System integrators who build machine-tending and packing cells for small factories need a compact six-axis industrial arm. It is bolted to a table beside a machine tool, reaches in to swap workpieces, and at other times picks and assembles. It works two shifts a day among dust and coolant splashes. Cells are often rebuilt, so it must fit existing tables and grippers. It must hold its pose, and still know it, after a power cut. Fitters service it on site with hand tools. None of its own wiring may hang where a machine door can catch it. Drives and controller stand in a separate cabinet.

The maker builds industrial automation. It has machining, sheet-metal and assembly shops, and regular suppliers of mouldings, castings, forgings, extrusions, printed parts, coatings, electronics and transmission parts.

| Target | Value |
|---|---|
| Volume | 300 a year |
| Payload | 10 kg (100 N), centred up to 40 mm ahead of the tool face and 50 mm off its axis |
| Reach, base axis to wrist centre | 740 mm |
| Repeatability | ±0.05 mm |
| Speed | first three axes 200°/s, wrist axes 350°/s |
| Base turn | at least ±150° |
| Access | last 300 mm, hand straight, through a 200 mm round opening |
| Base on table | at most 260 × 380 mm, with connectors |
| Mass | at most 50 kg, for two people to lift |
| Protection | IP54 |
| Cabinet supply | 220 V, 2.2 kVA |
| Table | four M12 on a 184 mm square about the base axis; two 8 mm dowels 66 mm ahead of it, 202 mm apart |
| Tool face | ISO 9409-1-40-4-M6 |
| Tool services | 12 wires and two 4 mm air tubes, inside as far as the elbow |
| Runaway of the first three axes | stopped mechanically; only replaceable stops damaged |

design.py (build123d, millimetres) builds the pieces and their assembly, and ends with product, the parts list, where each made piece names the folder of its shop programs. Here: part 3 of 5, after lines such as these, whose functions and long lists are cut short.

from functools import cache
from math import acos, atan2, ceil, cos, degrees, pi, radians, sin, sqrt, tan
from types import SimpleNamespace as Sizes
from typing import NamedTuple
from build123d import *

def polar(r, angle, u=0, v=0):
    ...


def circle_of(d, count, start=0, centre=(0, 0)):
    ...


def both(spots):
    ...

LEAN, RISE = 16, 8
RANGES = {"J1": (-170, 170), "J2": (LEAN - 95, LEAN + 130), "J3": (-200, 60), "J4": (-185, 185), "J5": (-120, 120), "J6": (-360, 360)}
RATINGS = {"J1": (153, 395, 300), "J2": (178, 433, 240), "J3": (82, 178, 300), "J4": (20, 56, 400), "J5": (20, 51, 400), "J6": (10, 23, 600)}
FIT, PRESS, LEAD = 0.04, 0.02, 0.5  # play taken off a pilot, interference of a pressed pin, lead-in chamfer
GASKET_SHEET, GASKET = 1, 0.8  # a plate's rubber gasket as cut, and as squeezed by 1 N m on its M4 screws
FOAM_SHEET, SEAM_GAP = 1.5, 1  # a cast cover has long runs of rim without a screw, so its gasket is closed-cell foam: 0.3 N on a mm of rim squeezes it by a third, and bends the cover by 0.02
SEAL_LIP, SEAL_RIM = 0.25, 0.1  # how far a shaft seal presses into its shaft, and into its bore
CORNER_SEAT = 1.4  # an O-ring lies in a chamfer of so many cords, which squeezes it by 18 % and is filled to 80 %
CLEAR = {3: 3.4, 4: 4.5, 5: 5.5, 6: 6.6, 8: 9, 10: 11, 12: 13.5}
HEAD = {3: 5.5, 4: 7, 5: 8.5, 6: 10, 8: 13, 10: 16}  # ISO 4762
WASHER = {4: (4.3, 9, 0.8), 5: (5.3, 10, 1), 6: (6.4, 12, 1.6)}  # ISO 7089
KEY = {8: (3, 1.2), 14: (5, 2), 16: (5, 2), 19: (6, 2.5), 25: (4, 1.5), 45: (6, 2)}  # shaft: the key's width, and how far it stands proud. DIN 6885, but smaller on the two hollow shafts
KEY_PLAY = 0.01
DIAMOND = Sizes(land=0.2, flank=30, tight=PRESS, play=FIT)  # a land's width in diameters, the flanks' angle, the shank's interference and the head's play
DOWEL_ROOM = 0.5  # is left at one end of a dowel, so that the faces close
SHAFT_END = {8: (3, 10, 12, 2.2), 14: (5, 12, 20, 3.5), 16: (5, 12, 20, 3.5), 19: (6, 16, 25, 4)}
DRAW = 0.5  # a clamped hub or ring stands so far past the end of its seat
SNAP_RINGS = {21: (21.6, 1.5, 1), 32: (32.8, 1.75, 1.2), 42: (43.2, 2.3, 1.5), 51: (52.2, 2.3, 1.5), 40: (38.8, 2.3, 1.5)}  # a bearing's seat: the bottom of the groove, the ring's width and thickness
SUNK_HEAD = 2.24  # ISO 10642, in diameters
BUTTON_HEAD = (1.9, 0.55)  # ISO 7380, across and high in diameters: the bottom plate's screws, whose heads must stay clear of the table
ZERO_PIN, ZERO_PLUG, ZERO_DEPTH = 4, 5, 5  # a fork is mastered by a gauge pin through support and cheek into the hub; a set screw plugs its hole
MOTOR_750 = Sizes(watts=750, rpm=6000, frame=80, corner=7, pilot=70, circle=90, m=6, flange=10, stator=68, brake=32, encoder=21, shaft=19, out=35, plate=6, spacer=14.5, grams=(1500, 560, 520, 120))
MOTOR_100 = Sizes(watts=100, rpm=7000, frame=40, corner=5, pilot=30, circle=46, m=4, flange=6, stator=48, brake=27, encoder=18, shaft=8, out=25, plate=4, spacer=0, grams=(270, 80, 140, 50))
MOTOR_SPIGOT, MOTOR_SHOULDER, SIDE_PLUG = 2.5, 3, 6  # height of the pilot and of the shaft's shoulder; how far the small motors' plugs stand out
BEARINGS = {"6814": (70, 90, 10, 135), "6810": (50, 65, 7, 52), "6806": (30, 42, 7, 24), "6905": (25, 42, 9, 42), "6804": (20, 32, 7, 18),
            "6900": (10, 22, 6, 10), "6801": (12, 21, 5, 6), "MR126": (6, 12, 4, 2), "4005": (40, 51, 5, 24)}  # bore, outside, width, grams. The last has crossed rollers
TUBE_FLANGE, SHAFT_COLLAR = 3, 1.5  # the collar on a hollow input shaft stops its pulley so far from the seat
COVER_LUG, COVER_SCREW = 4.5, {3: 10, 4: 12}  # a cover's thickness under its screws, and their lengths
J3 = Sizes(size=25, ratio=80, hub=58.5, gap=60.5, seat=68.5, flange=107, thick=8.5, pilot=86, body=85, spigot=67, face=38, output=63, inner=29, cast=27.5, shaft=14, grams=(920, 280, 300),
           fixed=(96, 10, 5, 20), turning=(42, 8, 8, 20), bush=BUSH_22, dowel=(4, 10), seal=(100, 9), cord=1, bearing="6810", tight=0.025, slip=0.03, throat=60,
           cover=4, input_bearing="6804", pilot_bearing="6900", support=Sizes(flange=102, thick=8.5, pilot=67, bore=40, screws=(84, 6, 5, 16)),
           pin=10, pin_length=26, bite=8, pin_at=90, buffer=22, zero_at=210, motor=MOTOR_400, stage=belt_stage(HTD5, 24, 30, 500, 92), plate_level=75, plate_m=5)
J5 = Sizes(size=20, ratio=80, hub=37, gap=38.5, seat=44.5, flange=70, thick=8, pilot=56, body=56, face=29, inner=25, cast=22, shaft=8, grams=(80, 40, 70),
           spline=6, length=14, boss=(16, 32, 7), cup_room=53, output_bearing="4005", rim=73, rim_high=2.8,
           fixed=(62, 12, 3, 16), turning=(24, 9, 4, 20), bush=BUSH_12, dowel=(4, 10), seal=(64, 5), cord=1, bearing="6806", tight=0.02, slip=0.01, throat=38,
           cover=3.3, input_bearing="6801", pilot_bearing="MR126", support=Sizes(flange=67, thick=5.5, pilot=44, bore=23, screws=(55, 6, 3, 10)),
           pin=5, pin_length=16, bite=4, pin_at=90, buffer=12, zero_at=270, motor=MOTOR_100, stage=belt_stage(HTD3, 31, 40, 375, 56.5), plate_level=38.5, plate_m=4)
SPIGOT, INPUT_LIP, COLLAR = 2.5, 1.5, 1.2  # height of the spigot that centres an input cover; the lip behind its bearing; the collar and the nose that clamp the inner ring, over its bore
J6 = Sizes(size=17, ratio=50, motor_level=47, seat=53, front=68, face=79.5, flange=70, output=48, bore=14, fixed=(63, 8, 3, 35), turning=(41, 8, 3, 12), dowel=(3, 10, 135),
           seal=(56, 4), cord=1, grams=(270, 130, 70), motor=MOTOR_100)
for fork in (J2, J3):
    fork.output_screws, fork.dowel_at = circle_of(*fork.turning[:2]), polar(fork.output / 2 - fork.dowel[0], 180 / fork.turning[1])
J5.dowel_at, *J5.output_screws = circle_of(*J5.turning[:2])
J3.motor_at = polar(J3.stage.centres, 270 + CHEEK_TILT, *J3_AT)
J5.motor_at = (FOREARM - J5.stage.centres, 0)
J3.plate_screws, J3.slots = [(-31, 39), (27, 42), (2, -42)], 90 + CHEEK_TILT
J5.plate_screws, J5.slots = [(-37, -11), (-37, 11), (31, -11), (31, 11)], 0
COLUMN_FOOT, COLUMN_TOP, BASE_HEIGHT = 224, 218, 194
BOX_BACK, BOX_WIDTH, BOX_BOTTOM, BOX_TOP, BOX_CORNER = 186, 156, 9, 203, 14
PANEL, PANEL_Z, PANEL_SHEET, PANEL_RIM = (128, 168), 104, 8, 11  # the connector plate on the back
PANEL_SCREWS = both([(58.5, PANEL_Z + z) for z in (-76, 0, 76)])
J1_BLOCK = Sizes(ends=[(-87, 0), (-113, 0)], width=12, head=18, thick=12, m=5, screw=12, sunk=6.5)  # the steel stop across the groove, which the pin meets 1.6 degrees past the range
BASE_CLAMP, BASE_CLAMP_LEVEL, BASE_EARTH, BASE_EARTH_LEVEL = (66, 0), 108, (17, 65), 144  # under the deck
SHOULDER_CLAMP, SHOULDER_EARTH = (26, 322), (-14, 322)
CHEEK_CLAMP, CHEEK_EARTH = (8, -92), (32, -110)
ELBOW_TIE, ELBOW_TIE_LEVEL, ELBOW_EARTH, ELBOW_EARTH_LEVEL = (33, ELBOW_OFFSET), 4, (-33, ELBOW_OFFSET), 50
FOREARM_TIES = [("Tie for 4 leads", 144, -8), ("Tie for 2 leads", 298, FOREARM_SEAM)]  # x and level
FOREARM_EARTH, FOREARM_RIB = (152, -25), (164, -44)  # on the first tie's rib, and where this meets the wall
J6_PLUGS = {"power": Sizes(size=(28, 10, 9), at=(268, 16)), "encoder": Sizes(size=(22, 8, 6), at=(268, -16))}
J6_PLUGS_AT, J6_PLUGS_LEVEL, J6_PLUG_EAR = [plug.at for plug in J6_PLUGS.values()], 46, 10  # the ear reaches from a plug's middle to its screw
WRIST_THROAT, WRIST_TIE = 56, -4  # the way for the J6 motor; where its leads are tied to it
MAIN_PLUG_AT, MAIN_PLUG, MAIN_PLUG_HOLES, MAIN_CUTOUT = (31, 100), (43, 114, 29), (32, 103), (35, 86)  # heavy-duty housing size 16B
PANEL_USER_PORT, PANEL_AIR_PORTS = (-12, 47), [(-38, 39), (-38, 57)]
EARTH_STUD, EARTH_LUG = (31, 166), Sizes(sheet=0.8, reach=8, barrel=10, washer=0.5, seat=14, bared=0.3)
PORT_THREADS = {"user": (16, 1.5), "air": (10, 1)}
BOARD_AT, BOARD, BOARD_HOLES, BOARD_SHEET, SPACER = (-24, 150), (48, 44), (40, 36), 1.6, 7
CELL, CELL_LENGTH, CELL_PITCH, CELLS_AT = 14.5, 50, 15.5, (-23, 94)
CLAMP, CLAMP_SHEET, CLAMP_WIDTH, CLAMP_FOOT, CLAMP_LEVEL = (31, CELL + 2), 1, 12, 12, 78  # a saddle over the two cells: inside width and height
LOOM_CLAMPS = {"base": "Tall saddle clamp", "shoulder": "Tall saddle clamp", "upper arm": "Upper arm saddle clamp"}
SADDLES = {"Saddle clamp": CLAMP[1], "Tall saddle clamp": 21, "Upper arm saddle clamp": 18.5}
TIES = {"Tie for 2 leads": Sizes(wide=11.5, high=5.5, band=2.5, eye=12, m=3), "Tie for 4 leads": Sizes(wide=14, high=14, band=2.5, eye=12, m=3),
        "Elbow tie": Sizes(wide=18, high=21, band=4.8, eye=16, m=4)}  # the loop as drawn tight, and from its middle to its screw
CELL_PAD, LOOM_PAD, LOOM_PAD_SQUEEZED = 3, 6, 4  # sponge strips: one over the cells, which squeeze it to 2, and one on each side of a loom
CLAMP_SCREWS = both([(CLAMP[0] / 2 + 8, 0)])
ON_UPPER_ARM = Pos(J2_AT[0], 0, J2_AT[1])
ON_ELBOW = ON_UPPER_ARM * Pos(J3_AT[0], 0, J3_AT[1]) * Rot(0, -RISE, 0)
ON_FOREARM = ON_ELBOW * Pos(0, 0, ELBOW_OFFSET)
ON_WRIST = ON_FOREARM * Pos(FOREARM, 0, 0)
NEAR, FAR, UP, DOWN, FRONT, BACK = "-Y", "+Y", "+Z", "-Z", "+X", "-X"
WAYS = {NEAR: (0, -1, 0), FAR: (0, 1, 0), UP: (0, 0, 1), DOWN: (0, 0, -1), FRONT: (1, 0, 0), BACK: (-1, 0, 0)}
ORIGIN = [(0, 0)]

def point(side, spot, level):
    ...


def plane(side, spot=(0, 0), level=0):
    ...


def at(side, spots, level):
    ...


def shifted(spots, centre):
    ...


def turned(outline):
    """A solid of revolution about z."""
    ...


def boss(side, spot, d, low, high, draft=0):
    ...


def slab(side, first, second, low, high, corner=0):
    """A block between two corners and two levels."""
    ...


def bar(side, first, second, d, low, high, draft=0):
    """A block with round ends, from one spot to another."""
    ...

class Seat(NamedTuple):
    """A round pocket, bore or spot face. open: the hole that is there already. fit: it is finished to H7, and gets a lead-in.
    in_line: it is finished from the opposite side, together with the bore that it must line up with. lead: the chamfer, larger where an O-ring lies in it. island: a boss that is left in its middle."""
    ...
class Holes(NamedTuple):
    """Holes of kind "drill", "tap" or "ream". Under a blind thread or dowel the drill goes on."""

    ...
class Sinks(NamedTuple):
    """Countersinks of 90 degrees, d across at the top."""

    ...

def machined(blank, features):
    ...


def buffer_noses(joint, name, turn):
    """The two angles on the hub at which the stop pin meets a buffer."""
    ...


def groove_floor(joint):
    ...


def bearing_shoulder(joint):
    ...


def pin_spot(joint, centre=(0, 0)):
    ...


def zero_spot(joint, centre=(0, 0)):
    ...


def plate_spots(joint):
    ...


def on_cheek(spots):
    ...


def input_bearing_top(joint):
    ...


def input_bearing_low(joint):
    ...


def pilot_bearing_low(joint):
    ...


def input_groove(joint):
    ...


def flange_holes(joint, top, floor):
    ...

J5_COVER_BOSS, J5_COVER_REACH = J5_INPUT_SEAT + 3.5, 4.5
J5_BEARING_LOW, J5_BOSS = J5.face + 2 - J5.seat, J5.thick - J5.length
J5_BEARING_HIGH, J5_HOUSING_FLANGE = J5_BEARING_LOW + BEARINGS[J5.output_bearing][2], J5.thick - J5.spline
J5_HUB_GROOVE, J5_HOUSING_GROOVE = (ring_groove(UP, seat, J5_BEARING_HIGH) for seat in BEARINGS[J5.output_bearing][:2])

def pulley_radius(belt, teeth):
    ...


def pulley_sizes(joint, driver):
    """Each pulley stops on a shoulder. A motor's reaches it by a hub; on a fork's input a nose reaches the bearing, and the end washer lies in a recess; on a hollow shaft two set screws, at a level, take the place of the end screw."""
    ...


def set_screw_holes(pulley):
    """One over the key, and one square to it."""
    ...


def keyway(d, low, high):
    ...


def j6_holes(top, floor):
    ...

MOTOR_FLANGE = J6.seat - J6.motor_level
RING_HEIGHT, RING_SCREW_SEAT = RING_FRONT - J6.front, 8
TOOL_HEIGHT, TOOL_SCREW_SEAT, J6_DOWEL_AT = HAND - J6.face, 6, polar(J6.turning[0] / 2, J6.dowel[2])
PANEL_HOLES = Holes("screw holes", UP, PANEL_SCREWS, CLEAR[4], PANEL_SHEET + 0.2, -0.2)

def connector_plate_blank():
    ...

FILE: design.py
def corners_of(size, centre=(0, 0)):
    return shifted(both([(size[0] / 2, size[1] / 2), (size[0] / 2, -size[1] / 2)]), centre)


PANEL_FEATURES = [  # the threads for what is mounted inside are blind, so that the plate stays tight
    PANEL_HOLES,
    Seat("bare seat of the earth lug", UP, [(EARTH_STUD[0], EARTH_STUD[1] - EARTH_LUG.reach / 2)], 18, PANEL_SHEET + 0.2, PANEL_SHEET - EARTH_LUG.bared),
    Holes("cell clamp and earth", UP, [*shifted(CLAMP_SCREWS, CELLS_AT), EARTH_STUD], 4, PANEL_SHEET + 0.2, PANEL_SHEET - 5.1, "tap", True),
    Holes("battery board", UP, corners_of(BOARD_HOLES, BOARD_AT), 3, PANEL_SHEET + 0.2, PANEL_SHEET - 4.5, "tap", True),
    Holes("main connector", UP, corners_of(MAIN_PLUG_HOLES, MAIN_PLUG_AT), 4, PANEL_SHEET + 0.2, -0.2, "tap"),
    *(Holes(f"{kind} ports", UP, spots, PORT_THREADS[kind][0], PANEL_SHEET + 0.2, -0.2, "tap", pitch=PORT_THREADS[kind][1]) for kind, spots in (("user", [PANEL_USER_PORT]), ("air", PANEL_AIR_PORTS))),
]


def make_connector_plate():
    return machined(connector_plate_blank(), PANEL_FEATURES)


def make_saddle_clamp(name):
    t, half, high = CLAMP_SHEET, CLAMP[0] / 2, SADDLES[name]
    foot = half + t + CLAMP_FOOT
    with BuildPart() as part:
        with BuildSketch(Plane.XZ) as section:
            side = [(half, high), (half, 0), (foot, 0), (foot, t), (half + t, t), (half + t, high + t)]
            Polygon(*side, *[(-x, z) for x, z in side[::-1]], align=None)
            for corner, radius in ((side[0], t), (side[1], 2 * t), (side[4], t), (side[5], 2 * t)):
                fillet([section.vertices().sort_by_distance((x, z, 0))[0] for x, z in both([corner])], radius)
        extrude(amount=CLAMP_WIDTH / 2, both=True)
        with Locations(*CLAMP_SCREWS):
            Hole(CLEAR[4] / 2, 2 * t)
    return part.part


def make_battery_board():
    with BuildPart() as part:
        with BuildSketch():
            RectangleRounded(*BOARD, 2)
            with Locations(*corners_of(BOARD_HOLES)):
                Circle(1.6, mode=Mode.SUBTRACT)
        extrude(amount=BOARD_SHEET)
    return part.part


# ================================================================ Bought: servo motors. z = 0 is the flange's face, the shaft points to +z
def keyed(shaft, d, low, high):
    """A shaft with the parallel key that comes in it."""
    width, proud = KEY[d]
    with BuildPart() as part:
        add(shaft)
        add(slab(FRONT, ((KEY_PLAY - width) / 2, low), ((width - KEY_PLAY) / 2, high), d / 2 - 1, d / 2 + proud))
    return part.part


def end_thread(d, end):
    m, length, _, washer = SHAFT_END[d]
    return Holes("end screw", UP, ORIGIN, m, end, end + washer + DRAW - length - 1.5, "tap")


def motor_section(motor, top, length, bore):
    """A length of the motor's body, with a groove along each corner for the screws and their key."""
    reach = motor.circle / 2 * cos(pi / 4) - HEAD[motor.m] / 2 - 0.5
    with BuildPart() as part:
        with BuildSketch(Plane.XY.offset(top)):
            Rectangle(motor.frame, motor.frame)
            with PolarLocations((reach + 15) * sqrt(2), 4, 45):
                RectangleRounded(30, 30, HEAD[motor.m] / 2, rotation=45, mode=Mode.SUBTRACT)
            Circle(bore / 2, mode=Mode.SUBTRACT)
        extrude(amount=-length)
    return part.part


def make_stator(motor):
    with BuildPart() as part:
        with BuildSketch():
            RectangleRounded(motor.frame, motor.frame, motor.corner / 2)
            with Locations(*circle_of(motor.circle, 4, 45)):
                Circle(CLEAR[motor.m] / 2, mode=Mode.SUBTRACT)
        extrude(amount=-motor.flange)
        add(boss(UP, (0, 0), motor.pilot - FIT, 0, MOTOR_SPIGOT))
        add(motor_section(motor, -motor.flange, motor.stator - motor.flange, motor.frame / 2 + 1))
        Hole(motor.shaft / 2 + 1.5 + FIT / 2, 20)
    return part.part


def make_rotor(motor):
    r, drum, front, back = (motor.shaft - FIT / 2) / 2, motor.frame / 4, -motor.flange - 0.1, 0.1 - motor.stator
    end = -motor.stator - motor.brake - motor.encoder / 2
    shaft = turned([(0, end), (r / 2, end), (r / 2, end + motor.encoder / 2 + 1), (r, end + motor.encoder / 2 + 1), (r, back), (drum, back), (drum, front),
                    (r + 1.5, front), (r + 1.5, MOTOR_SHOULDER), (r, MOTOR_SHOULDER), (r, motor.out, LEAD), (0, motor.out)])
    return machined(keyed(shaft, motor.shaft, motor.out * 0.3, motor.out - 1), [end_thread(motor.shaft, motor.out)])


def plug_box(motor, kind):
    """Two opposite corners of the power or the encoder plug. The small motors have them on their side, the others beside the encoder."""
    way, frame, step = (1 if kind == "power" else -1), motor.frame, -motor.stator - motor.brake
    if frame == MOTOR_100.frame:
        top = step + 11 * (kind == "power")
        return Vector(way * 0.5, frame / 2, top - 11), Vector(way * 7.5, frame / 2 + SIDE_PLUG, top)
    return Vector(way * 2, frame * 0.15, step - motor.encoder), Vector(way * frame * 0.3, frame * 0.4, step)


def plug(motor, kind):
    low, high = plug_box(motor, kind)
    return slab(UP, (low.X, low.Y), (high.X, high.Y), low.Z, high.Z)


def make_brake(motor):
    with BuildPart() as part:
        add([motor_section(motor, -motor.stator, motor.brake, motor.shaft + FIT), plug(motor, "power")])
    return part.part


def make_encoder(motor):
    top = -motor.stator - motor.brake
    with BuildPart() as part:
        with BuildSketch(Plane.XY.offset(top)):
            Circle(motor.frame * 0.45)
            if motor.frame > MOTOR_100.frame:
                split(bisect_by=Plane.XZ.offset(-motor.frame * 0.15), keep=Keep.TOP)
        extrude(amount=-motor.encoder)
        low, high = plug_box(motor, "encoder")
        add(slab(UP, (low.X, low.Y - 4), (high.X, high.Y), low.Z, high.Z))
        add(boss(UP, (0, 0), motor.shaft / 2 + 1, top - motor.encoder / 2 - 1, top + 1), mode=Mode.SUBTRACT)
    return part.part


# ================================================================ Bought: strain-wave units, each as housing, output and wave generator. Their teeth and rollers are not drawn
PLAY = 0.05


def spline_radius(joint):
    return round(joint.size * 1.27, 1)


def cup_threads(joint):
    """They reach 1.5 past the output screws, on J5 only 0.5."""
    return Holes("output", DOWN, joint.output_screws, joint.turning[2], -J5_BOSS if joint is J5 else joint.seat - joint.face, joint.seat - joint.inner - joint.turning[3] - (0.5 if joint is J5 else 1.5), "tap")


def cup_dowel(joint):
    (d, length), face = joint.dowel, joint.seat - joint.face
    return Holes("dowel", DOWN, [joint.dowel_at], d, face, cup_threads(J5).floor if joint is J5 else face - length / 2)


def make_cup_housing(joint):
    """z = 0 is the flange's seat; the input is at +z."""
    p, t, face, r, pilot = spline_radius(joint), joint.thick, joint.face - joint.seat, (joint.body - FIT) / 2, (joint.pilot - FIT) / 2
    o, race, step, spigot = joint.output / 2 + PLAY, 0.5 - cup_threads(joint).floor, joint.gap + LEAD - joint.seat, (joint.spigot - FIT) / 2
    outline = [(p - 6, t - 2), (p - 6, t + SPIGOT), (spigot, t + SPIGOT, 0.3), (spigot, t), (joint.flange / 2, t, 0.3), (joint.flange / 2, 0), (pilot, 0), (pilot, step + 0.5), (r, step), (r, face + 3, LEAD),
               (o, face + 3), (o, race), (p + 2, race), (p + 2, -3), (p + PLAY, -3), (p + PLAY, t - 2)]
    return machined(turned(outline), [flange_holes(joint, t, 0)])


def make_cup_output(joint):
    p, face, o, bore = spline_radius(joint), joint.face - joint.seat, (joint.output - FIT) / 2, joint.bush.d / 2
    cup = 0.5 - cup_threads(joint).floor + PLAY
    outline = [(bore, face, LEAD), (o, face, LEAD), (o, cup), (p, cup), (p, joint.thick - 3), (p - 0.6, joint.thick - 3), (p - 0.6, cup + 0.8), (bore, cup + 0.8)]
    return machined(turned(outline), [cup_threads(joint), cup_dowel(joint)])


def make_circular_spline():
    return machined(turned([(spline_radius(J5) + PLAY, J5_HOUSING_FLANGE), ((J5.flange - FIT / 2) / 2, J5_HOUSING_FLANGE, 0.2), ((J5.flange - FIT / 2) / 2, J5.thick, 0.2), (spline_radius(J5) + PLAY, J5.thick)]),
                    [flange_holes(J5, J5.thick, J5_HOUSING_FLANGE)])


def make_flexspline():
    """With the tapped clamping plate in its cup."""
    p, (bore, outside, high), cup, top = spline_radius(J5), J5.boss, J5_BOSS + 1.2, J5.thick - 0.3
    outline = [(bore / 2, J5_BOSS), (outside / 2, J5_BOSS), (outside / 2, cup), (p, cup), (p, top), (p - 0.6, top), (p - 0.6, cup + 0.6), (outside / 2, cup + 0.6), (outside / 2, J5_BOSS + high), (bore / 2, J5_BOSS + high)]
    return machined(turned(outline), [cup_threads(J5), cup_dowel(J5)])


def input_end(joint):
    """From the seat to the end of a fork's input shaft."""
    pulley = pulley_sizes(joint, driver=False)
    return joint.stage.level + pulley.top - pulley.recess - DRAW - joint.seat


def make_cup_input(joint):
    """The wave generator on its shaft, with a shoulder for each bearing."""
    p, s, shoulder, end = spline_radius(joint) - 0.6 - PLAY, (joint.shaft - FIT / 2) / 2, input_bearing_top(joint) - DRAW - joint.seat, input_end(joint)
    (pilot, _, pilot_width, _), journal = BEARINGS[joint.pilot_bearing], BEARINGS[joint.input_bearing][0]
    low, under, stem, collar = pilot_bearing_low(joint) - joint.seat, input_bearing_low(joint) - joint.seat, pilot / 2 + 0.8, journal / 2 + COLLAR
    if joint is J5:
        dish, floor = J5_COVER_BOSS / 2 + 0.75, joint.thick - J5_COVER_REACH - 0.5
        cam = [(stem, floor - 1.5), (dish + 1.5, floor - 1.5), (dish + 2.5, 2.5), (p, 2.5), (p, joint.thick - 0.3), (dish, joint.thick - 0.3), (dish, floor), (collar, floor)]
    else:
        cam = [(stem, -3), (p, -3), (p, joint.thick - 2 - PLAY), (collar, joint.thick - 2 - PLAY)]
    shaft = turned([(0, low), (pilot / 2, low, 0.3), (pilot / 2, low + pilot_width), (stem, low + pilot_width), *cam, (collar, under), (journal / 2, under), (journal / 2, shoulder, 0.2), (s, shoulder), (s, end, 0.3), (0, end)])
    return machined(keyed(shaft, joint.shaft, shoulder + 1, end - 0.5), [end_thread(joint.shaft, end)])


def hat_threads(joint):
    return Holes("circular spline", DOWN, circle_of(*joint.fixed[:2], 180 / joint.fixed[1]), joint.fixed[2], 0, -joint.deck - 2, "tap")


def tube_threads(joint):
    return Holes("cable tube", UP, circle_of(joint.tube.circle, 3), 3, joint.height, joint.height - 5.5, "tap")


def make_hat_housing(joint):
    """The circular spline with the inner race. z = 0 is its seat; the output is at +z."""
    p, s, r, top = spline_radius(joint), joint.shaft / 2 + PLAY, (joint.body - FIT) / 2, joint.height - 6.5 - PLAY
    dowel = Holes("dowel", DOWN, [(joint.fixed[0] / 2, 0)], joint.dowels[0][0], 0, -joint.dowels[0][1] / 2)
    return machined(turned([(s, 0), (r, 0, LEAD), (r, top), (p + 2, top), (p + 2, joint.neck), (p + PLAY, joint.neck), (p + PLAY, 4), (s, 4)]), [hat_threads(joint), dowel])


def make_hat_output(joint):
    p, r, f, h = spline_radius(joint), joint.body / 2 + PLAY, (joint.flange - FIT) / 2, joint.height
    outline = [(r, joint.neck), (f, joint.neck, LEAD), (f, h, CORNER_SEAT * joint.cord), (joint.bore / 2, h), (joint.bore / 2, h - 5.5), (p - 0.6, h - 5.5), (p - 0.6, 5), (p, 5), (p, h - 6.5), (r, h - 6.5)]
    screws = Holes("flange", UP, circle_of(*joint.turning[:2], 180 / joint.turning[1]), CLEAR[joint.turning[2]], h + 0.2, joint.neck - 0.2)
    dowel = Holes("dowel", UP, [(joint.turning[0] / 2, 0)], joint.dowels[1][0], h, h - joint.dowels[1][1] / 2)
    return machined(turned(outline), [screws, dowel, tube_threads(joint)])


def make_hat_input(joint):
    p, b, s, top = spline_radius(joint) - 0.6 - PLAY, joint.bore / 2, (joint.shaft - FIT / 2) / 2, joint.height - 6
    shaft = turned([(b, -joint.stub), (s, -joint.stub, LEAD), (s, -SHAFT_COLLAR), (s + 2, -SHAFT_COLLAR), (s + 2, -0.3), (s, -0.3),
                    (s, 4 + PLAY), (p, 4 + PLAY), (p, joint.neck - 2), (s, joint.neck - 2), (s, top), (b, top)])
    return keyed(shaft, joint.shaft, 2 - joint.stub, -SHAFT_COLLAR - 1)


J6_THREADS = Holes("output", UP, circle_of(*J6.turning[:2], 22.5), 3, J6.face - J6.seat, J6.face - J6.seat - 7.5, "tap")


def make_j6_housing():
    p, top = spline_radius(J6) + PLAY, J6.front - J6.seat
    outline = [(12, 0), ((J6.flange - FIT) / 2, 0, LEAD), ((J6.flange - FIT) / 2, top, CORNER_SEAT * J6.cord), (J6.output / 2 + PLAY, top), (J6.output / 2 + PLAY, 9), (p, 9), (p, 2), (12, 2)]
    return machined(turned(outline), [j6_holes(top, 0)])


def make_j6_output():
    p, o, top = spline_radius(J6), (J6.output - FIT / 2) / 2, J6.face - J6.seat
    outline = [(p - 0.6, 3), (p, 3), (p, 9 + PLAY), (o, 9 + PLAY), (o, top, LEAD), (J6.bore / 2, top), (J6.bore / 2, top - 5), (12, top - 5), (12, top - 9), (p - 0.6, top - 9)]
    return machined(turned(outline), [J6_THREADS, Holes("dowel", UP, [J6_DOWEL_AT], J6.dowel[0], top, top - J6.dowel[1] / 2)])


def make_j6_input():
    """It is keyed to the motor's shaft, and clamped on its shoulder by an end screw that goes in through the output's bore."""
    p, s, low, high = spline_radius(J6) - 0.6 - PLAY, J6.motor.shaft / 2, MOTOR_SHOULDER - MOTOR_FLANGE, J6.motor.out + DRAW - MOTOR_FLANGE
    with BuildPart() as part:
        add(turned([(s, low, 0.3), (9, low), (9, 0), (12 - PLAY, 0), (12 - PLAY, 2 + PLAY), (p, 2 + PLAY), (p, 9), (9, 9), (9, high), (s, high)]))
        add(keyway(J6.motor.shaft, low, high), mode=Mode.SUBTRACT)
    return part.part


# ================================================================ Bought: belts, bearings, seals, fasteners, connectors
def make_belt(joint):
    """Its back, as it lies on the tips of the teeth. The reducer's axis is the origin, the motor lies along +x."""
    stage = joint.stage
    big, small = pulley_radius(stage.belt, stage.driven), pulley_radius(stage.belt, stage.driver)
    turn = degrees(acos((big - small) / stage.centres))
    with BuildPart() as part:
        with BuildSketch():
            for grow, mode in ((stage.belt.back, Mode.ADD), (0, Mode.SUBTRACT)):
                with BuildLine():
                    a = ThreePointArc(*(polar(big + grow, angle) for angle in (turn, 180, -turn)))
                    b = ThreePointArc(*(polar(small + grow, angle, stage.centres) for angle in (-turn, 0, turn)))
                    Line(a @ 1, b @ 0), Line(b @ 1, a @ 0)
                make_face(mode=mode)
        extrude(amount=stage.belt.width)
    return part.part


def make_bearing_ring(number, inner):
    d, outside, width, _ = BEARINGS[number]
    split_at, bead, play = d / 2 + 0.16 * (outside - d), 0.18 * (outside - d), 0 if inner else PLAY
    race = [(0, 0), (0, width / 4), (bead, 3 * width / 8), (bead, 5 * width / 8), (0, 3 * width / 4), (0, width)]
    back = d / 2 if inner else outside / 2
    return turned([(back, 0, 0.3), *((split_at + play + r, z) for r, z in race), (back, width, 0.3)])


def make_lip_seal(shaft, outside, width):
    r, o, web = shaft / 2, outside / 2 + SEAL_RIM, (outside - shaft) / 10
    return turned([(r + web / 3, 0), (r + 1.5 * web, 0), (r + 1.5 * web, width - web), (o - web, width - web), (o - web, 0), (o, 0, 0.3), (o, width), (r + web / 2, width), (r + web / 2, 1.5 * web), (r - SEAL_LIP, 0.7 * web)])


def make_o_ring(bore, cord):
    with BuildPart() as part:
        Torus((bore + cord) / 2, cord / 2)
    return part.part


def make_pad(thickness):
    return slab(UP, (1 - CLAMP[0] / 2, -CLAMP_WIDTH / 2), (CLAMP[0] / 2 - 1, CLAMP_WIDTH / 2), 0, thickness)


def make_cable_tie(name):
    """A tie with a screw eye, drawn tight round leads that run along x."""
    tie = TIES[name]
    half, band, corner = tie.wide / 2, tie.band / 2, tie.high / 3
    with BuildPart() as part:
        add([slab(FRONT, (-half - 1, 0), (half + 1, tie.high + 2), -band, band, corner + 1), slab(UP, (-band, 0), (band, tie.eye), 0, 1), boss(UP, (0, tie.eye), 2 * tie.m + 1, 0, 2)])
        add([slab(FRONT, (-half, 1), (half, tie.high + 1), -band - 1, band + 1, corner), boss(UP, (0, tie.eye), CLEAR[tie.m], -1, 3)], mode=Mode.SUBTRACT)
    return part.part


def make_motor_tie():
    """A tie round the J6 motor's body and the two leads that lie on it, in the motor's coordinates."""
    motor, leads = J6.motor, TIES["Tie for 2 leads"]
    half, reach = motor.frame / 2, motor.circle / 2 * cos(pi / 4) - HEAD[motor.m] / 2 - 0.5
    side = [(reach, -half), (half, -reach), (half, reach), (reach, half), (leads.wide / 2 - 1, half + leads.high)]
    with BuildPart() as part:
        with BuildSketch():
            inside = Polygon(*side, *[(-x, y) for x, y in side[::-1]], align=None)
            offset(amount=1)
            add(inside, mode=Mode.SUBTRACT)
        extrude(amount=leads.band / 2, both=True)
    return part.part


def make_j6_plug(kind):
    """A latched pair of housings, along x, with an ear on the fixed one. The screw is at the origin."""
    long, wide, high = J6_PLUGS[kind].size
    with BuildPart() as part:
        add([slab(UP, (-long / 2, J6_PLUG_EAR - wide / 2), (long / 2, J6_PLUG_EAR + wide / 2), 0, high, 1), bar(UP, (0, 0), (0, J6_PLUG_EAR), 8, 0, 2)])
        add(slab(UP, (-5, J6_PLUG_EAR - 2), (5, J6_PLUG_EAR + 2), high, high + 2))
        add(boss(UP, (0, 0), CLEAR[3], -1, 3), mode=Mode.SUBTRACT)
    return part.part


def hex_socket(across, top, depth):
    with BuildPart() as part:
        with BuildSketch(Plane.XY.offset(top)):
            RegularPolygon(across / 2, 6, major_radius=False)
        extrude(amount=-depth)
    return part.part


def make_screw(m, length):
    """ISO 4762."""
    with BuildPart() as part:
        add(turned([(0, -length), (m / 2, -length, min(0.12 * m, 0.6)), (m / 2, 0), (HEAD[m] / 2, 0), (HEAD[m] / 2, m, m / 10), (0, m)]))
        add(hex_socket({3: 2.5, 4: 3, 5: 4, 6: 5, 8: 6, 10: 8}[m], m, 0.55 * m), mode=Mode.SUBTRACT)
    return part.part


def make_sunk_screw(m, length):
    """ISO 10642. z = 0 is the top of its head."""
    head = SUNK_HEAD * m / 2
    with BuildPart() as part:
        add(turned([(0, -length), (m / 2, -length, m / 10), (m / 2, m / 2 - head), (head, 0), (0, 0)]))
        add(hex_socket({3: 2, 5: 3, 6: 4}[m], 0, 0.44 * m), mode=Mode.SUBTRACT)
    return part.part


def make_button_screw(m, length):
    """ISO 7380."""
    head, high = BUTTON_HEAD[0] * m / 2, BUTTON_HEAD[1] * m
    with BuildPart() as part:
        with BuildSketch(Plane.XZ):
            with BuildLine():
                rim, crown = (head, 0.15 * high), (0.4 * m, high)
                Polyline(crown, (0, high), (0, -length), (0.38 * m, -length), (m / 2, 0.12 * m - length), (m / 2, 0), (head, 0), rim)
                RadiusArc(crown, rim, 1.1 * m)
            make_face()
        revolve(axis=Axis.Z)
        add(hex_socket({4: 2.5}[m], high, 0.33 * m), mode=Mode.SUBTRACT)
    return part.part


def make_end_washer(shaft):
    m, _, outside, thick = SHAFT_END[shaft]
    return machined(make_sleeve(m + 0.3, outside, thick), [Sinks("countersink", UP, ORIGIN, SUNK_HEAD * m, thick)])


def make_shaft_spacer():
    motor = MOTOR_750
    with BuildPart() as part:
        add(make_sleeve(motor.shaft + 0.1, motor.shaft + 8, motor.spacer))
        add(keyway(motor.shaft, 0, motor.spacer), mode=Mode.SUBTRACT)
    return part.part


def make_snap_ring(seat):
    """A split ring of flat wire, as it lies in its groove."""
    bottom, width, thick = SNAP_RINGS[seat]
    edge = bottom - 2 * width if bottom > seat else bottom + 2 * width
    with BuildPart() as part:
        add(make_sleeve(*sorted((bottom, edge)), thick))
        add(slab(UP, (0, -seat / 12), (seat, seat / 12), 0, thick), mode=Mode.SUBTRACT)
    return part.part


def make_set_screw(m):
    """ISO 4026, as long as it is thick."""
    with BuildPart() as part:
        add(turned([(0, -m), (m / 2, -m, 0.12 * m), (m / 2, 0), (0, 0)]))
        add(hex_socket(m / 2, 0, 0.4 * m), mode=Mode.SUBTRACT)
    return part.part


def make_sleeve(bore, outside, length):
    return turned([(bore / 2, 0), (outside / 2, 0), (outside / 2, length), (bore / 2, length)])


def make_pin(d, length):
    return turned([(0, 0), (d / 2, 0, 0.4), (d / 2, length, 0.4), (0, length)])


def make_diamond_dowel(d, length):
    """z = 0 is the end of the round shank. The head's lands lie on the y axis."""
    shank, head, neck, land, slope = (d + DIAMOND.tight) / 2, (d - DIAMOND.play) / 2, length / 2 - LEAD, DIAMOND.land * d / 2, tan(radians(DIAMOND.flank))
    tip = sqrt(head**2 - land**2) + land / slope
    with BuildPart() as part:
        add(turned([(0, 0), (shank, 0, 0.4), (shank, neck), (head, neck), (head, length, 0.4), (0, length)]))
        with BuildSketch(Plane.XY.offset(neck)):
            Circle(d)
            Polygon((tip * slope, 0), (0, tip), (-tip * slope, 0), (0, -tip), mode=Mode.SUBTRACT)
        extrude(amount=length - neck, mode=Mode.SUBTRACT)
    return part.part


def make_cell():
    return turned([(0, 0), (CELL / 2, 0, 0.5), (CELL / 2, CELL_LENGTH - 1, 0.5), (2.5, CELL_LENGTH - 1), (2.5, CELL_LENGTH), (0, CELL_LENGTH)])


INSERT_DEPTH, PORT_DEPTH, MAIN_PLUG_FOOT, PIN_SHROUD = 14, 11, 6, 12


def make_main_connector():
    """A heavy-duty bulkhead housing with its pin insert and locking lever. z = 0 is the face that lies on its seal."""
    wide, long, high = MAIN_PLUG
    with BuildPart() as part:
        with BuildSketch():
            RectangleRounded(wide, long, 4)
            with Locations(*corners_of(MAIN_PLUG_HOLES)):
                Circle(CLEAR[4] / 2, mode=Mode.SUBTRACT)
        extrude(amount=MAIN_PLUG_FOOT)
        add(slab(UP, (-wide / 2, -44), (wide / 2, 44), MAIN_PLUG_FOOT, high - 4, 4))
        add(slab(UP, (-17, -40), (17, 40), 10, high, 2), mode=Mode.SUBTRACT)
        add(slab(UP, (-16.5, -38), (16.5, 38), -INSERT_DEPTH, 0, 2))
        add(slab(UP, (-13.5, -33), (13.5, 33), 10, high, 2))
        add(slab(UP, (-12, -31.5), (12, 31.5), high - PIN_SHROUD, high, 1), mode=Mode.SUBTRACT)
        with BuildSketch(Plane.XY.offset(high - PIN_SHROUD)):
            with GridLocations(4, 5, 6, 12):
                Circle(0.8)
        extrude(amount=PIN_SHROUD - 3)
        lever = slab(UP, (-wide / 2 - 12, -47), (4, 47), 13, 21, 4).cut(slab(UP, (-wide / 2 - 7, -43.5), (10, 43.5), 0, high))
        add(lever)
    return part.part


def make_connector_seal():
    with BuildPart() as part:
        with BuildSketch():
            RectangleRounded(*MAIN_PLUG[:2], 4)
            RectangleRounded(*MAIN_CUTOUT, 3, mode=Mode.SUBTRACT)
            with Locations(*corners_of(MAIN_PLUG_HOLES)):
                Circle(CLEAR[4] / 2, mode=Mode.SUBTRACT)
        extrude(amount=GASKET_SHEET)
    return part.part


def make_earth_lug():
    with BuildPart() as part:
        with BuildSketch():
            SlotCenterPoint((0, -EARTH_LUG.reach / 2), (0, 0), 8)
            Circle(WASHER[4][0] / 2, mode=Mode.SUBTRACT)
        extrude(amount=EARTH_LUG.sheet)
        add(boss(UP, (0, -EARTH_LUG.reach), 4.5, 0, EARTH_LUG.barrel))
    return part.part


PORT_HEIGHT, PLUG_THREAD = 13, 8


def make_port(kind):
    """A screw-in M12 socket for the user's wires, or a bulkhead union for 4 mm air tube. z = 0 is the face that it seats on."""
    thread, (barrel, bore, floor) = PORT_THREADS[kind][0], {"user": (7.5, 12, PORT_HEIGHT - PLUG_THREAD - 1), "air": (4.5, 3, -PORT_DEPTH)}[kind]
    with BuildPart() as part:
        with BuildSketch():
            RegularPolygon(thread / 2 + 1.5, 6, major_radius=False)
        extrude(amount=4)
        add(turned([(0, -PORT_DEPTH), (thread / 2, -PORT_DEPTH, LEAD), (thread / 2, 1), (barrel, 1), (barrel, PORT_HEIGHT, LEAD), (0, PORT_HEIGHT)]))
        add(boss(UP, (0, 0), bore, floor, PORT_HEIGHT), mode=Mode.SUBTRACT)
    return part.part


def make_air_elbow():
    """The same union with a swivelling outlet, which points to -y."""
    with BuildPart() as part:
        add([make_port("air"), boss(UP, (0, 0), 10, 4, PORT_HEIGHT + 2), boss(NEAR, (0, 9.5), 9, 0, 16)])
        add([boss(UP, (0, 0), 3, 0, 11), boss(NEAR, (0, 9.5), 2.5, 0, 16)], mode=Mode.SUBTRACT)
    return part.part


def make_user_plug():
    """The angled M12 plug that the tool's cable is wired to; it leads off to +x. z = 0 is the socket's mouth."""
    with BuildPart() as part:
        add([turned([(0, -PLUG_THREAD), (6, -PLUG_THREAD, LEAD), (6, 0), (7.5, 0), (7.5, 19, 2), (0, 19)]), boss(FRONT, (0, 11), 12, 0, 28)])
        add(boss(FRONT, (0, 11), 6, 20, 28), mode=Mode.SUBTRACT)
    return part.part


# ================================================================ Where each copy goes, and in which order
HOME = Pos()
places, bodies, joins, joints, couples, drives, fasteners, o_rings, ends = {}, {}, [], [], [], [], {}, {}, {}


def put(piece, body, frame, *where):
    """Places copies of a piece on a body, and gives their names."""
    known, where = places.setdefault(piece, []), where or [HOME]
    names = [f"{piece}-{len(known) + k + 1}" for k in range(len(where))]
    known += [frame * place for place in where]
    bodies.setdefault(body, []).extend(names)
    return names


def copies(piece, shape):
    return [place * shape for place in places[piece]]


def heading(frame, way):
    return [round(c, 5) for c in (frame * Pos(way)).position - frame.position]


def step(names, frame, side, travel):
    return {"put": names, "from": heading(frame, WAYS[side]), "travel": travel}


def group(name, steps, frame, side, travel):
    return [{"group": name, "steps": steps}, step(["@" + name], frame, side, travel)]


def screwed(m, length, body, frame, side, spots, level, sunk=False, button=False):
    kind, standard = ("Sunk screw", "ISO10642") if sunk else ("Button screw", "ISO7380") if button else ("Screw", "ISO4762")
    piece = f"{kind} M{m}x{length}"
    fasteners[piece] = f"{standard} M{m}x{length}"
    return step(put(piece, body, frame, *at(side, spots, level)), frame, side, length + m + 2)


def pressed(piece, body, frame, side, spot, level, into, travel):
    names = put(piece, body, frame, *at(side, [spot], level))
    joins.append([names[0], into, "press"])
    return step(names, frame, side, travel)


def dowelled(d, length, body, frame, side, spot, end, into, travel=None):
    """A diamond dowel whose head ends at a level. Its relieved sides point to and from the pilot at the frame's origin."""
    seat = plane(side, spot, end - length)
    pilot = seat.to_local_coords(point(side, (0, 0), end - length))
    names = put(f"Diamond dowel {d}x{length}", body, frame, seat.location * Rot(0, 0, degrees(atan2(pilot.Y, pilot.X))))
    joins.append([names[0], into, "press"])
    return step(names, frame, side, travel or length + 2)


def o_ring(piece, bore, cord, body, frame, side, spot, level):
    """An O-ring in a chamfer that opens toward a side at a level, or, with a negative cord, away from it."""
    o_rings[piece] = bore, abs(cord)
    return step(put(piece, body, frame, *at(side, [spot], level - 0.4 * cord)), frame, side, 60)


def hinge(name, on, moves, axis, span=None):
    joints.append({"name": name, "type": "hinge", "on": on, "moves": moves, "at": list(axis.position), "axis": heading(axis, (0, 0, 1)), **({"range": list(span)} if span else {})})


def fit_motor(name, motor, body, place):
    """A motor whose flange face lies at a place. Its rotor is a body of its own."""
    label = f"{motor.watts} W"
    parts = [put(f"{label} {part}", f"{name} rotor" if part == "rotor" else body, place)[0] for part in ("stator", "rotor", "brake", "encoder")]
    hinge(f"{name} rotor", body, f"{name} rotor", place)
    ends[name] = motor, body, place
    rated, peak, speed = RATINGS[name]
    drives.append({"joint": name, "by": parts[:2], "rated": rated, "peak": peak, "speed": speed, "brake": True})
    return parts


def motor_screws(motor, body, place):
    return screwed(motor.m, {6: 16, 5: 12, 4: 10}[motor.m], body, place, DOWN, circle_of(motor.circle, 4, 45), motor.flange)


def end_clamp(shaft, body, place, level):
    """The washer and the screw in a shaft's end."""
    m, length, _, thick = SHAFT_END[shaft]
    return [step(put(f"End washer M{m}", body, place * Pos(0, 0, level)), place, UP, 12), screwed(m, length, body, place, UP, ORIGIN, level + thick, sunk=True)]


def fit_reducer(name, joint, on, moves, place):
    parts = [put(f"{name} reducer {part}", body, place)[0] for part, body in (("housing", on), ("output", moves), ("wave generator", f"{name} input" if joint is not J6 else "J6 rotor"))]
    couples.append({"follows": f"{name} input" if joint is not J6 else "J6 rotor", "drive": name, "ratio": -joint.ratio, "between": [parts[2], parts[1]], "unit": True})
    return parts


def fit_motor_pulley(name, joint, place, level):
    """The motor's flange lies at a place and a level. A spacer takes up the rest of a long shaft."""
    motor, pulley, body = joint.motor, pulley_sizes(joint, driver=True), f"{name} rotor"
    low = joint.stage.level - pulley.belt.flange - level
    stack = [put(pulley.name, body, place * Pos(0, 0, low))]
    driver = stack[0][0]
    if motor.spacer:
        under = low - pulley.hub > MOTOR_SHOULDER + 1
        stack.insert(not under, put("Shaft spacer", body, place * Pos(0, 0, MOTOR_SHOULDER if under else low + pulley.top)))
    return driver, [*(step(names, place, UP, motor.out) for names in stack), *end_clamp(motor.shaft, body, place, motor.out + DRAW)]


def fit_input_pulley(name, joint, on, frame, side, centre):
    pulley, axis, body = pulley_sizes(joint, driver=False), frame * plane(side, centre).location, f"{name} input"
    hinge(body, on, body, axis * Rot(180 * (side == NEAR), 0, 0))
    back = joint.stage.level + pulley.top
    place = axis * Pos(0, 0, back) * Rot(180, 0, 0)
    names = put(pulley.name, body, place)
    if pulley.recess:
        return names[0], [step(names, axis, UP, 30), *end_clamp(pulley.bore, body, axis, back - pulley.recess)]
    m, tips = pulley.belt.set_screw, (KEY[pulley.bore][1], -FIT / 4)
    locks = [step(put(f"Set screw M{m}", body, place, *at(hole.side, hole.spots, pulley.bore / 2 + tip + m)), place, hole.side, 22) for hole, tip in zip(set_screw_holes(pulley), tips)]
    return names[0], [step(names, axis, DOWN, 30), *locks]


def fit_belt_drive(name, joint, body, frame, side, centre, driven, turn):
    """The motor on its sliding plate, with pulley and belt. In a fork it comes from the pulley's side, under a hollow reducer from the other."""
    motor, stage, m, fork = joint.motor, joint.stage, joint.plate_m, side == NEAR
    level, comes = joint.plate_level - motor.plate * (not fork), {NEAR: NEAR, UP: DOWN, FRONT: BACK}[side]
    flange = frame * plane(side, joint.motor_at, level).location
    driver, pulley_steps = fit_motor_pulley(name, joint, flange * Rot(0, 0, turn), level)
    unit = [{"put": put(f"{name} motor plate", body, flange)}, step(fit_motor(name, motor, body, flange * Rot(0, 0, turn)), flange, DOWN, motor.out + 5), motor_screws(motor, body, flange), *pulley_steps]
    outer = level + motor.plate if fork else -level
    washers = put(f"Washer M{m}", body, frame, *at(comes, plate_spots(joint), outer))
    lie = degrees(atan2(joint.motor_at[1] - centre[1], joint.motor_at[0] - centre[0]))
    belt = put(f"{name} belt", body, frame, plane(side, centre, stage.level + (stage.belt.toothed - stage.belt.width) / 2).location * Rot(0, 0, lie))
    couples.append({"follows": f"{name} rotor", "drive": f"{name} input", "between": [driver, driven], "belt": belt[0]})
    laid = {"put": belt, "in_place": "wound"}
    mounted = group(f"{name} motor", unit, frame, comes, 190)
    return [*([*mounted, laid] if fork else [laid, *mounted]), step(washers, frame, comes, 10), screwed(m, 12 if m == 4 else 16, body, frame, comes, plate_spots(joint), outer + WASHER[m][2])]

def fit_hollow_gear(name, joint, on, moves, frame, side, centre):
    """A hollow reducer with its dowels, cable tube and pulley, as built on the bench."""
    place = frame * plane(side, centre, joint.seat).location
    hinge(name, on, moves, place, RANGES[name])
    reducer, top, (under, over) = fit_reducer(name, joint, on, moves, place), place * Pos(0, 0, joint.height), joint.dowels
    tube = put(f"{name} cable tube", moves, top)
    pulley, pulley_steps = fit_input_pulley(name, joint, on, frame, side, centre)
    return pulley, [{"put": reducer}, dowelled(*under, on, place, DOWN, (joint.fixed[0] / 2, 0), under[1] / 2, reducer[0]), dowelled(*over, moves, top, UP, (joint.turning[0] / 2, 0), over[1] / 2, reducer[1]),
                    step(tube, top, UP, 75), screwed(3, 8, moves, top, UP, circle_of(joint.tube.circle, 3), TUBE_FLANGE), *pulley_steps,
                    o_ring(f"{name} output O-ring", joint.flange - 2 * joint.cord, joint.cord, moves, top, UP, (0, 0), 0)]


def bearing_rings(number, outer_body, inner_body, place, name=None):
    return [put(f"{name or 'Bearing ' + number} {ring} ring", body, place)[0] for ring, body in (("outer", outer_body), ("inner", inner_body))]


def snap_ring(groove, body, frame, into):
    names = put(f"Snap ring {groove.d}", body, frame, *at(groove.side, ORIGIN, groove.floor))
    joins.append([names[0], into, "snap"])
    return step(names, frame, groove.side, 15)


def fit_gear(name, joint, on, moves, seat, swing):
    """A fork's gear as built on the bench, with its input shaft in two bearings. Its output stands as the hub's holes do."""
    shaft, back = f"{name} input", seat * Pos(0, 0, joint.thick)
    reducer = fit_reducer(name, joint, on, moves, seat)
    places[f"{name} reducer output"][0] *= swing
    steps = [{"put": reducer}]
    if joint is J5:
        housing, output = put("J5 gear housing", on, seat)[0], put("J5 output hub", moves, seat)[0]
        rings = bearing_rings(joint.output_bearing, on, moves, seat * Pos(0, 0, J5_BEARING_LOW), "J5 output bearing")
        joins.extend([[rings[0], housing, "press"], [rings[1], output, "press"]])
        (d, length), middle = joint.dowel, (joint.face - joint.seat + J5_BOSS) / 2
        hub = [{"put": [output]}, dowelled(d, length, moves, seat, UP, joint.dowel_at, length + middle, output), dowelled(d, length, moves, seat, DOWN, joint.dowel_at, length - middle, output)]
        steps = [{"put": [housing]}, step(rings, seat, UP, 25), snap_ring(J5_HOUSING_GROOVE, on, seat, housing), *group("J5 output hub", hub, seat, DOWN, 25),
                 snap_ring(J5_HUB_GROOVE, moves, seat, output), step(reducer, seat, UP, 25)]
    pilot = bearing_rings(joint.pilot_bearing, moves, shaft, seat * Pos(0, 0, pilot_bearing_low(joint) - joint.seat))
    main, cover = bearing_rings(joint.input_bearing, on, shaft, seat * Pos(0, 0, input_bearing_low(joint) - joint.seat)), put(f"{name} input cover", on, back)
    joins.extend([rings[1], reducer[2], "press"] for rings in (pilot, main))
    return [*steps, step(pilot, seat, DOWN, 20),
            *group(f"{name} input cover", [{"put": cover}, step(main, seat, DOWN, 20), snap_ring(input_groove(joint), on, back, cover[0])], seat, UP, 35)]


def fit_fork_joint(name, joint, on, moves, frame, centre, hub_frame, hub, turn):
    """With the hub between the cheeks: gear, output screws, support bearing, support, stop pin and belt drive."""
    support, built_up = joint.support, joint is J5
    hinge(name, on, moves, frame * plane(FAR, centre).location, RANGES[name])
    gear = fit_gear(name, joint, on, moves, frame * plane(NEAR, centre, joint.seat).location, Rot(0, 0, RISE * (joint is J3)))
    rings = bearing_rings(joint.bearing, moves, on, frame * plane(FAR, centre, bearing_shoulder(joint)).location, f"{name} bearing")
    trunnion = put(f"{name} support", on, frame, *at(FAR, [centre], joint.seat))
    joins.append([rings[0], hub, "press"])
    pulley, pulley_steps = fit_input_pulley(name, joint, on, frame, NEAR, centre)
    bore, cord = (joint.rim - 2 * joint.cord, -joint.cord) if built_up else (joint.pilot, joint.cord)
    return [
        o_ring(f"{name} reducer O-ring", bore, cord, on, frame, NEAR, centre, joint.seat), *group(f"{name} gear", gear, frame, NEAR, 90),
        screwed(*joint.fixed[2:], on, frame, NEAR, circle_of(*joint.fixed[:2], centre=centre), joint.seat + joint.thick + joint.cover, sunk=built_up),
        screwed(*joint.turning[2:], moves, hub_frame, FAR, joint.output_screws, -joint.inner),
        step(rings, frame, FAR, 60), o_ring(f"{name} support O-ring", support.pilot, joint.cord, on, frame, FAR, centre, joint.seat), step(trunnion, frame, FAR, 60),
        pressed(f"{name} stop pin", on, frame, FAR, pin_spot(joint, centre), joint.hub - joint.bite, trunnion[0], 40),
        screwed(*support.screws[2:], on, frame, FAR, circle_of(*support.screws[:2], centre=centre), joint.seat + support.thick),
        step(put(f"Set screw M{ZERO_PLUG}", on, frame, *at(FAR, [zero_spot(joint, centre)], joint.seat + ZERO_PLUG)), frame, FAR, 15),
        *pulley_steps, *fit_belt_drive(name, joint, on, frame, NEAR, centre, pulley, turn),
    ]


def glued(piece, body, frame, where, onto):
    names = put(piece, body, frame, *where)
    joins.extend([name, onto, "glue"] for name in names)
    return names


def fit_buffers(name, joint, body, frame, hub):
    (low, high), floor, out = buffer_noses(joint, name, RISE * (joint is J3)), groove_floor(joint), Pos(joint.support.screws[0] / 2, 0, 0)
    where = plane(NEAR, level=-floor - joint.bite).location * Rot(0, 0, high) * out, plane(FAR, level=floor).location * Rot(0, 0, -low) * out
    return step(glued(f"{name} buffer", body, frame, where, hub), frame, FAR, 12)


def fit_stop_block():
    head = J1_BLOCK.ends[1]
    block = put("J1 stop block", "base", HOME, *at(UP, [head], BASE_HEIGHT - J1_BLOCK.thick))
    return [step(block, HOME, UP, 15), screwed(J1_BLOCK.m, J1_BLOCK.screw, "base", HOME, UP, [head], BASE_HEIGHT - J1_BLOCK.sunk)]


def fit_hub(name, joint, body, frame, hub):
    """A fork's hub as made ready on the bench: a cased unit's dowel, lip seal, centring bush and buffers."""
    bush, (d, length) = joint.bush, joint.dowel
    dowel = [] if joint is J5 else [dowelled(d, length, body, frame, NEAR, joint.dowel_at, joint.face + length / 2 - DOWEL_ROOM, f"{hub}-1", joint.hub)]
    return [{"put": put(hub, body, frame)}, *dowel, pressed(f"{name} lip seal", body, frame, NEAR, (0, 0), joint.hub - LEAD - joint.seal[1], f"{hub}-1", 20),
            pressed(f"Centring bush {bush.d}", body, frame, FAR, (0, 0), -joint.face - bush.reach, f"{hub}-1", 2 * joint.hub), fit_buffers(name, joint, body, frame, f"{hub}-1")]


SUNK, FOAM_SUNK = (GASKET_SHEET - GASKET) / 2, (FOAM_SHEET - SEAM_GAP) / 2  # a gasket is drawn as cut, so far into each of the faces that squeeze it


def fit_cover(piece, gasket, body, frame, side, seam, runs, m, gasket_side=None, fittings=()):
    """What a cover carries is screwed into it, and connected, while it is still off. Its screws draw it down on the limiters."""
    spots, cover = [run[0] for run in runs], put(piece, body, frame)
    closed = group(piece.lower(), [{"put": cover}, *fittings], frame, side, 40) if fittings else [step(cover, frame, side, 40)]
    sheet = plane(side, level=seam - FOAM_SUNK).location if gasket_side is None else plane(gasket_side, level=-seam - SEAM_GAP - FOAM_SUNK).location
    return [step(put(gasket, body, frame, sheet), frame, side, 35), step(put(f"Limiter M{m}", body, frame, *at(side, spots, seam)), frame, side, 10), *closed,
            screwed(m, COVER_SCREW[m], body, frame, side, spots, seam + SEAM_GAP + COVER_LUG)]


def fit_clamp(saddle, body, place, pad, thickness, screw_length):
    clamp = put(saddle, body, place)
    lining = glued(pad, body, place, [Pos(0, 0, SADDLES[saddle] - thickness)], clamp[0])
    return [*group(f"lined {clamp[0]}", [{"put": clamp}, step(lining, place, DOWN, 20)], place, UP, 30), screwed(4, screw_length, body, place, UP, CLAMP_SCREWS, CLAMP_SHEET)]


def fit_loom_clamp(body, casting, place):
    return [step(glued("Loom pad", body, place, [HOME], casting), place, UP, 30), *fit_clamp(LOOM_CLAMPS[body], body, place, "Loom pad", LOOM_PAD_SQUEEZED, 8)]


def fit_tie(name, body, place):
    tie = TIES[name]
    return [step(put(name, body, place), place, UP, 70), screwed(tie.m, 2 * tie.m, body, place, UP, [(0, tie.eye)], 2)]


def fit_j6_plugs():
    plugs = [put(f"J6 {kind} plug", "forearm", ON_FOREARM, plane(FAR, plug.at, J6_PLUGS_LEVEL).location * Rot(0, 0, 180 * (plug.at[1] < 0)))[0] for kind, plug in J6_PLUGS.items()]
    return [step(plugs, ON_FOREARM, FAR, 20), screwed(3, 6, "forearm", ON_FOREARM, FAR, J6_PLUGS_AT, J6_PLUGS_LEVEL + 2)]


EARTHS = {  # body, side, spot and level of each earth screw, and how far its lug is turned
    "panel": ("base", FRONT, EARTH_STUD, -BOX_BACK - GASKET - EARTH_LUG.bared, 0), "base": ("base", DOWN, BASE_EARTH, -BASE_EARTH_LEVEL, 0),
    "shoulder": ("shoulder", FAR, SHOULDER_EARTH, CLAMP_LEVEL, 0), "upper arm": ("upper arm", FAR, on_cheek([CHEEK_EARTH])[0], CLAMP_LEVEL, 180),
    "elbow": ("elbow", BACK, ELBOW_EARTH, ELBOW_EARTH_LEVEL, 90), "forearm": ("forearm", FAR, FOREARM_EARTH, FOREARM_TIES[0][2], 60),
}
FRAMES = {"base": HOME, "shoulder": HOME, "upper arm": ON_UPPER_ARM, "elbow": ON_ELBOW, "forearm": ON_FOREARM, "wrist": ON_WRIST}


def earth_seat(name):
    body, side, spot, level, turn = EARTHS[name]
    return body, FRAMES[body] * plane(side, spot, level).location * Rot(0, 0, turn)


def fit_earth(name):
    """A toothed washer bites into the bare seat. These screws go in without thread locker."""
    body, seat = earth_seat(name)
    return [step(put("Toothed washer", body, seat), seat, UP, 70), step(put("Earth lug", body, seat * Pos(0, 0, EARTH_LUG.washer)), seat, UP, 70),
            screwed(4, 5 if name == "panel" else 8, body, seat, UP, ORIGIN, EARTH_LUG.washer + EARTH_LUG.sheet) | {"travel": 70}]


def fit_ports(body, frame, level, user, air, union):
    return [step(put(piece, body, frame, *at(BACK, spots, level)), frame, BACK, 20) for piece, spots in (("User socket", [user]), (union, air))]


PANEL_INSIDE, PANEL_OUTSIDE = -BOX_BACK - GASKET, BOX_BACK + GASKET + PANEL_SHEET


def fit_panel():
    """The connector plate with its sockets, cells and board."""
    plate = put("Connector plate", "base", HOME, *at(FRONT, ORIGIN, -PANEL_OUTSIDE))
    cells = put("Backup cell", "base", HOME, *(Pos(PANEL_INSIDE + CELL / 2, CELLS_AT[0] + way * CELL_PITCH / 2, CELLS_AT[1] - CELL_LENGTH / 2) for way in (1, -1)))
    posts = corners_of(BOARD_HOLES, BOARD_AT)
    steps = [
        {"put": plate},
        step(put("Connector seal", "base", HOME, *at(BACK, [MAIN_PLUG_AT], PANEL_OUTSIDE - SUNK)), HOME, BACK, 10),
        step(put("Main connector", "base", HOME, *at(BACK, [MAIN_PLUG_AT], PANEL_OUTSIDE + GASKET)), HOME, BACK, 25),
        screwed(4, 12, "base", HOME, BACK, corners_of(MAIN_PLUG_HOLES, MAIN_PLUG_AT), PANEL_OUTSIDE + GASKET + MAIN_PLUG_FOOT),
        *fit_ports("base", HOME, PANEL_OUTSIDE, PANEL_USER_PORT, PANEL_AIR_PORTS, "Air union"),
        step(cells, HOME, FRONT, 25), *fit_clamp("Saddle clamp", "base", plane(FRONT, CELLS_AT, PANEL_INSIDE).location, "Cell pad", CELL_PAD, 5), *fit_earth("panel"),
        step(put("Board spacer", "base", HOME, *at(FRONT, posts, PANEL_INSIDE)), HOME, FRONT, 15),
        step(put("Battery board", "base", HOME, *at(FRONT, [BOARD_AT], PANEL_INSIDE + SPACER)), HOME, FRONT, 15),
        screwed(3, 12, "base", HOME, FRONT, posts, PANEL_INSIDE + SPACER + BOARD_SHEET),
    ]
    return [step(put("Panel gasket", "base", HOME, *at(FRONT, ORIGIN, PANEL_INSIDE - SUNK)), HOME, BACK, 10), *group("panel", steps, HOME, BACK, 40),
            screwed(4, 16, "base", HOME, BACK, PANEL_SCREWS, PANEL_OUTSIDE)]


def fit_hand():
    """J6: motor, reducer, ring and tool flange go into the wrist from the front. The motor's two leads are plugged and tied on the bench, and drawn out through the J5 support as it goes in."""
    level = lambda x: ON_WRIST * plane(FRONT, level=x).location
    hinge("J6", "wrist", "flange", level(0), RANGES["J6"])
    place, (d, length, _) = level(J6.motor_level), J6.dowel
    motor, tie = fit_motor("J6", J6.motor, "wrist", place), put("J6 motor tie", "wrist", level(WRIST_TIE))
    joins.append([tie[0], motor[2], "tie"])
    reducer = fit_reducer("J6", J6, "wrist", "flange", level(J6.seat))
    unit = [{"put": put("J6 motor flange", "wrist", place)}, step(motor, ON_WRIST, BACK, 30), motor_screws(J6.motor, "wrist", place), {"put": tie, "in_place": "tied"}, step(reducer, ON_WRIST, FRONT, 30),
            *end_clamp(J6.motor.shaft, "J6 rotor", place, J6.motor.out + DRAW)]
    flange = put("Tool flange", "flange", level(J6.face))
    dowel = dowelled(d, length, "flange", ON_WRIST, BACK, J6_DOWEL_AT, length / 2 - DOWEL_ROOM - J6.face, flange[0])
    ring = put("Wrist ring", "wrist", level(J6.front))
    seal = {**pressed("J6 lip seal", "wrist", ON_WRIST, FRONT, (0, 0), J6.front + LEAD, ring[0], 10), "from": heading(ON_WRIST, WAYS[BACK])}
    return [
        *group("J6 drive", unit, ON_WRIST, FRONT, 125),
        o_ring("J6 O-ring", J6.flange - 2 * J6.cord, J6.cord, "wrist", ON_WRIST, FRONT, (0, 0), J6.front),
        *group("ring", [{"put": ring}, seal], ON_WRIST, FRONT, 20),
        screwed(*J6.fixed[2:], "wrist", ON_WRIST, FRONT, circle_of(*J6.fixed[:2], 22.5), J6.front + RING_SCREW_SEAT),
        *group("tool flange", [{"put": flange}, dowel], ON_WRIST, FRONT, 15),
        screwed(*J6.turning[2:], "flange", ON_WRIST, FRONT, circle_of(*J6.turning[:2], 22.5), J6.face + TOOL_SCREW_SEAT),
    ]
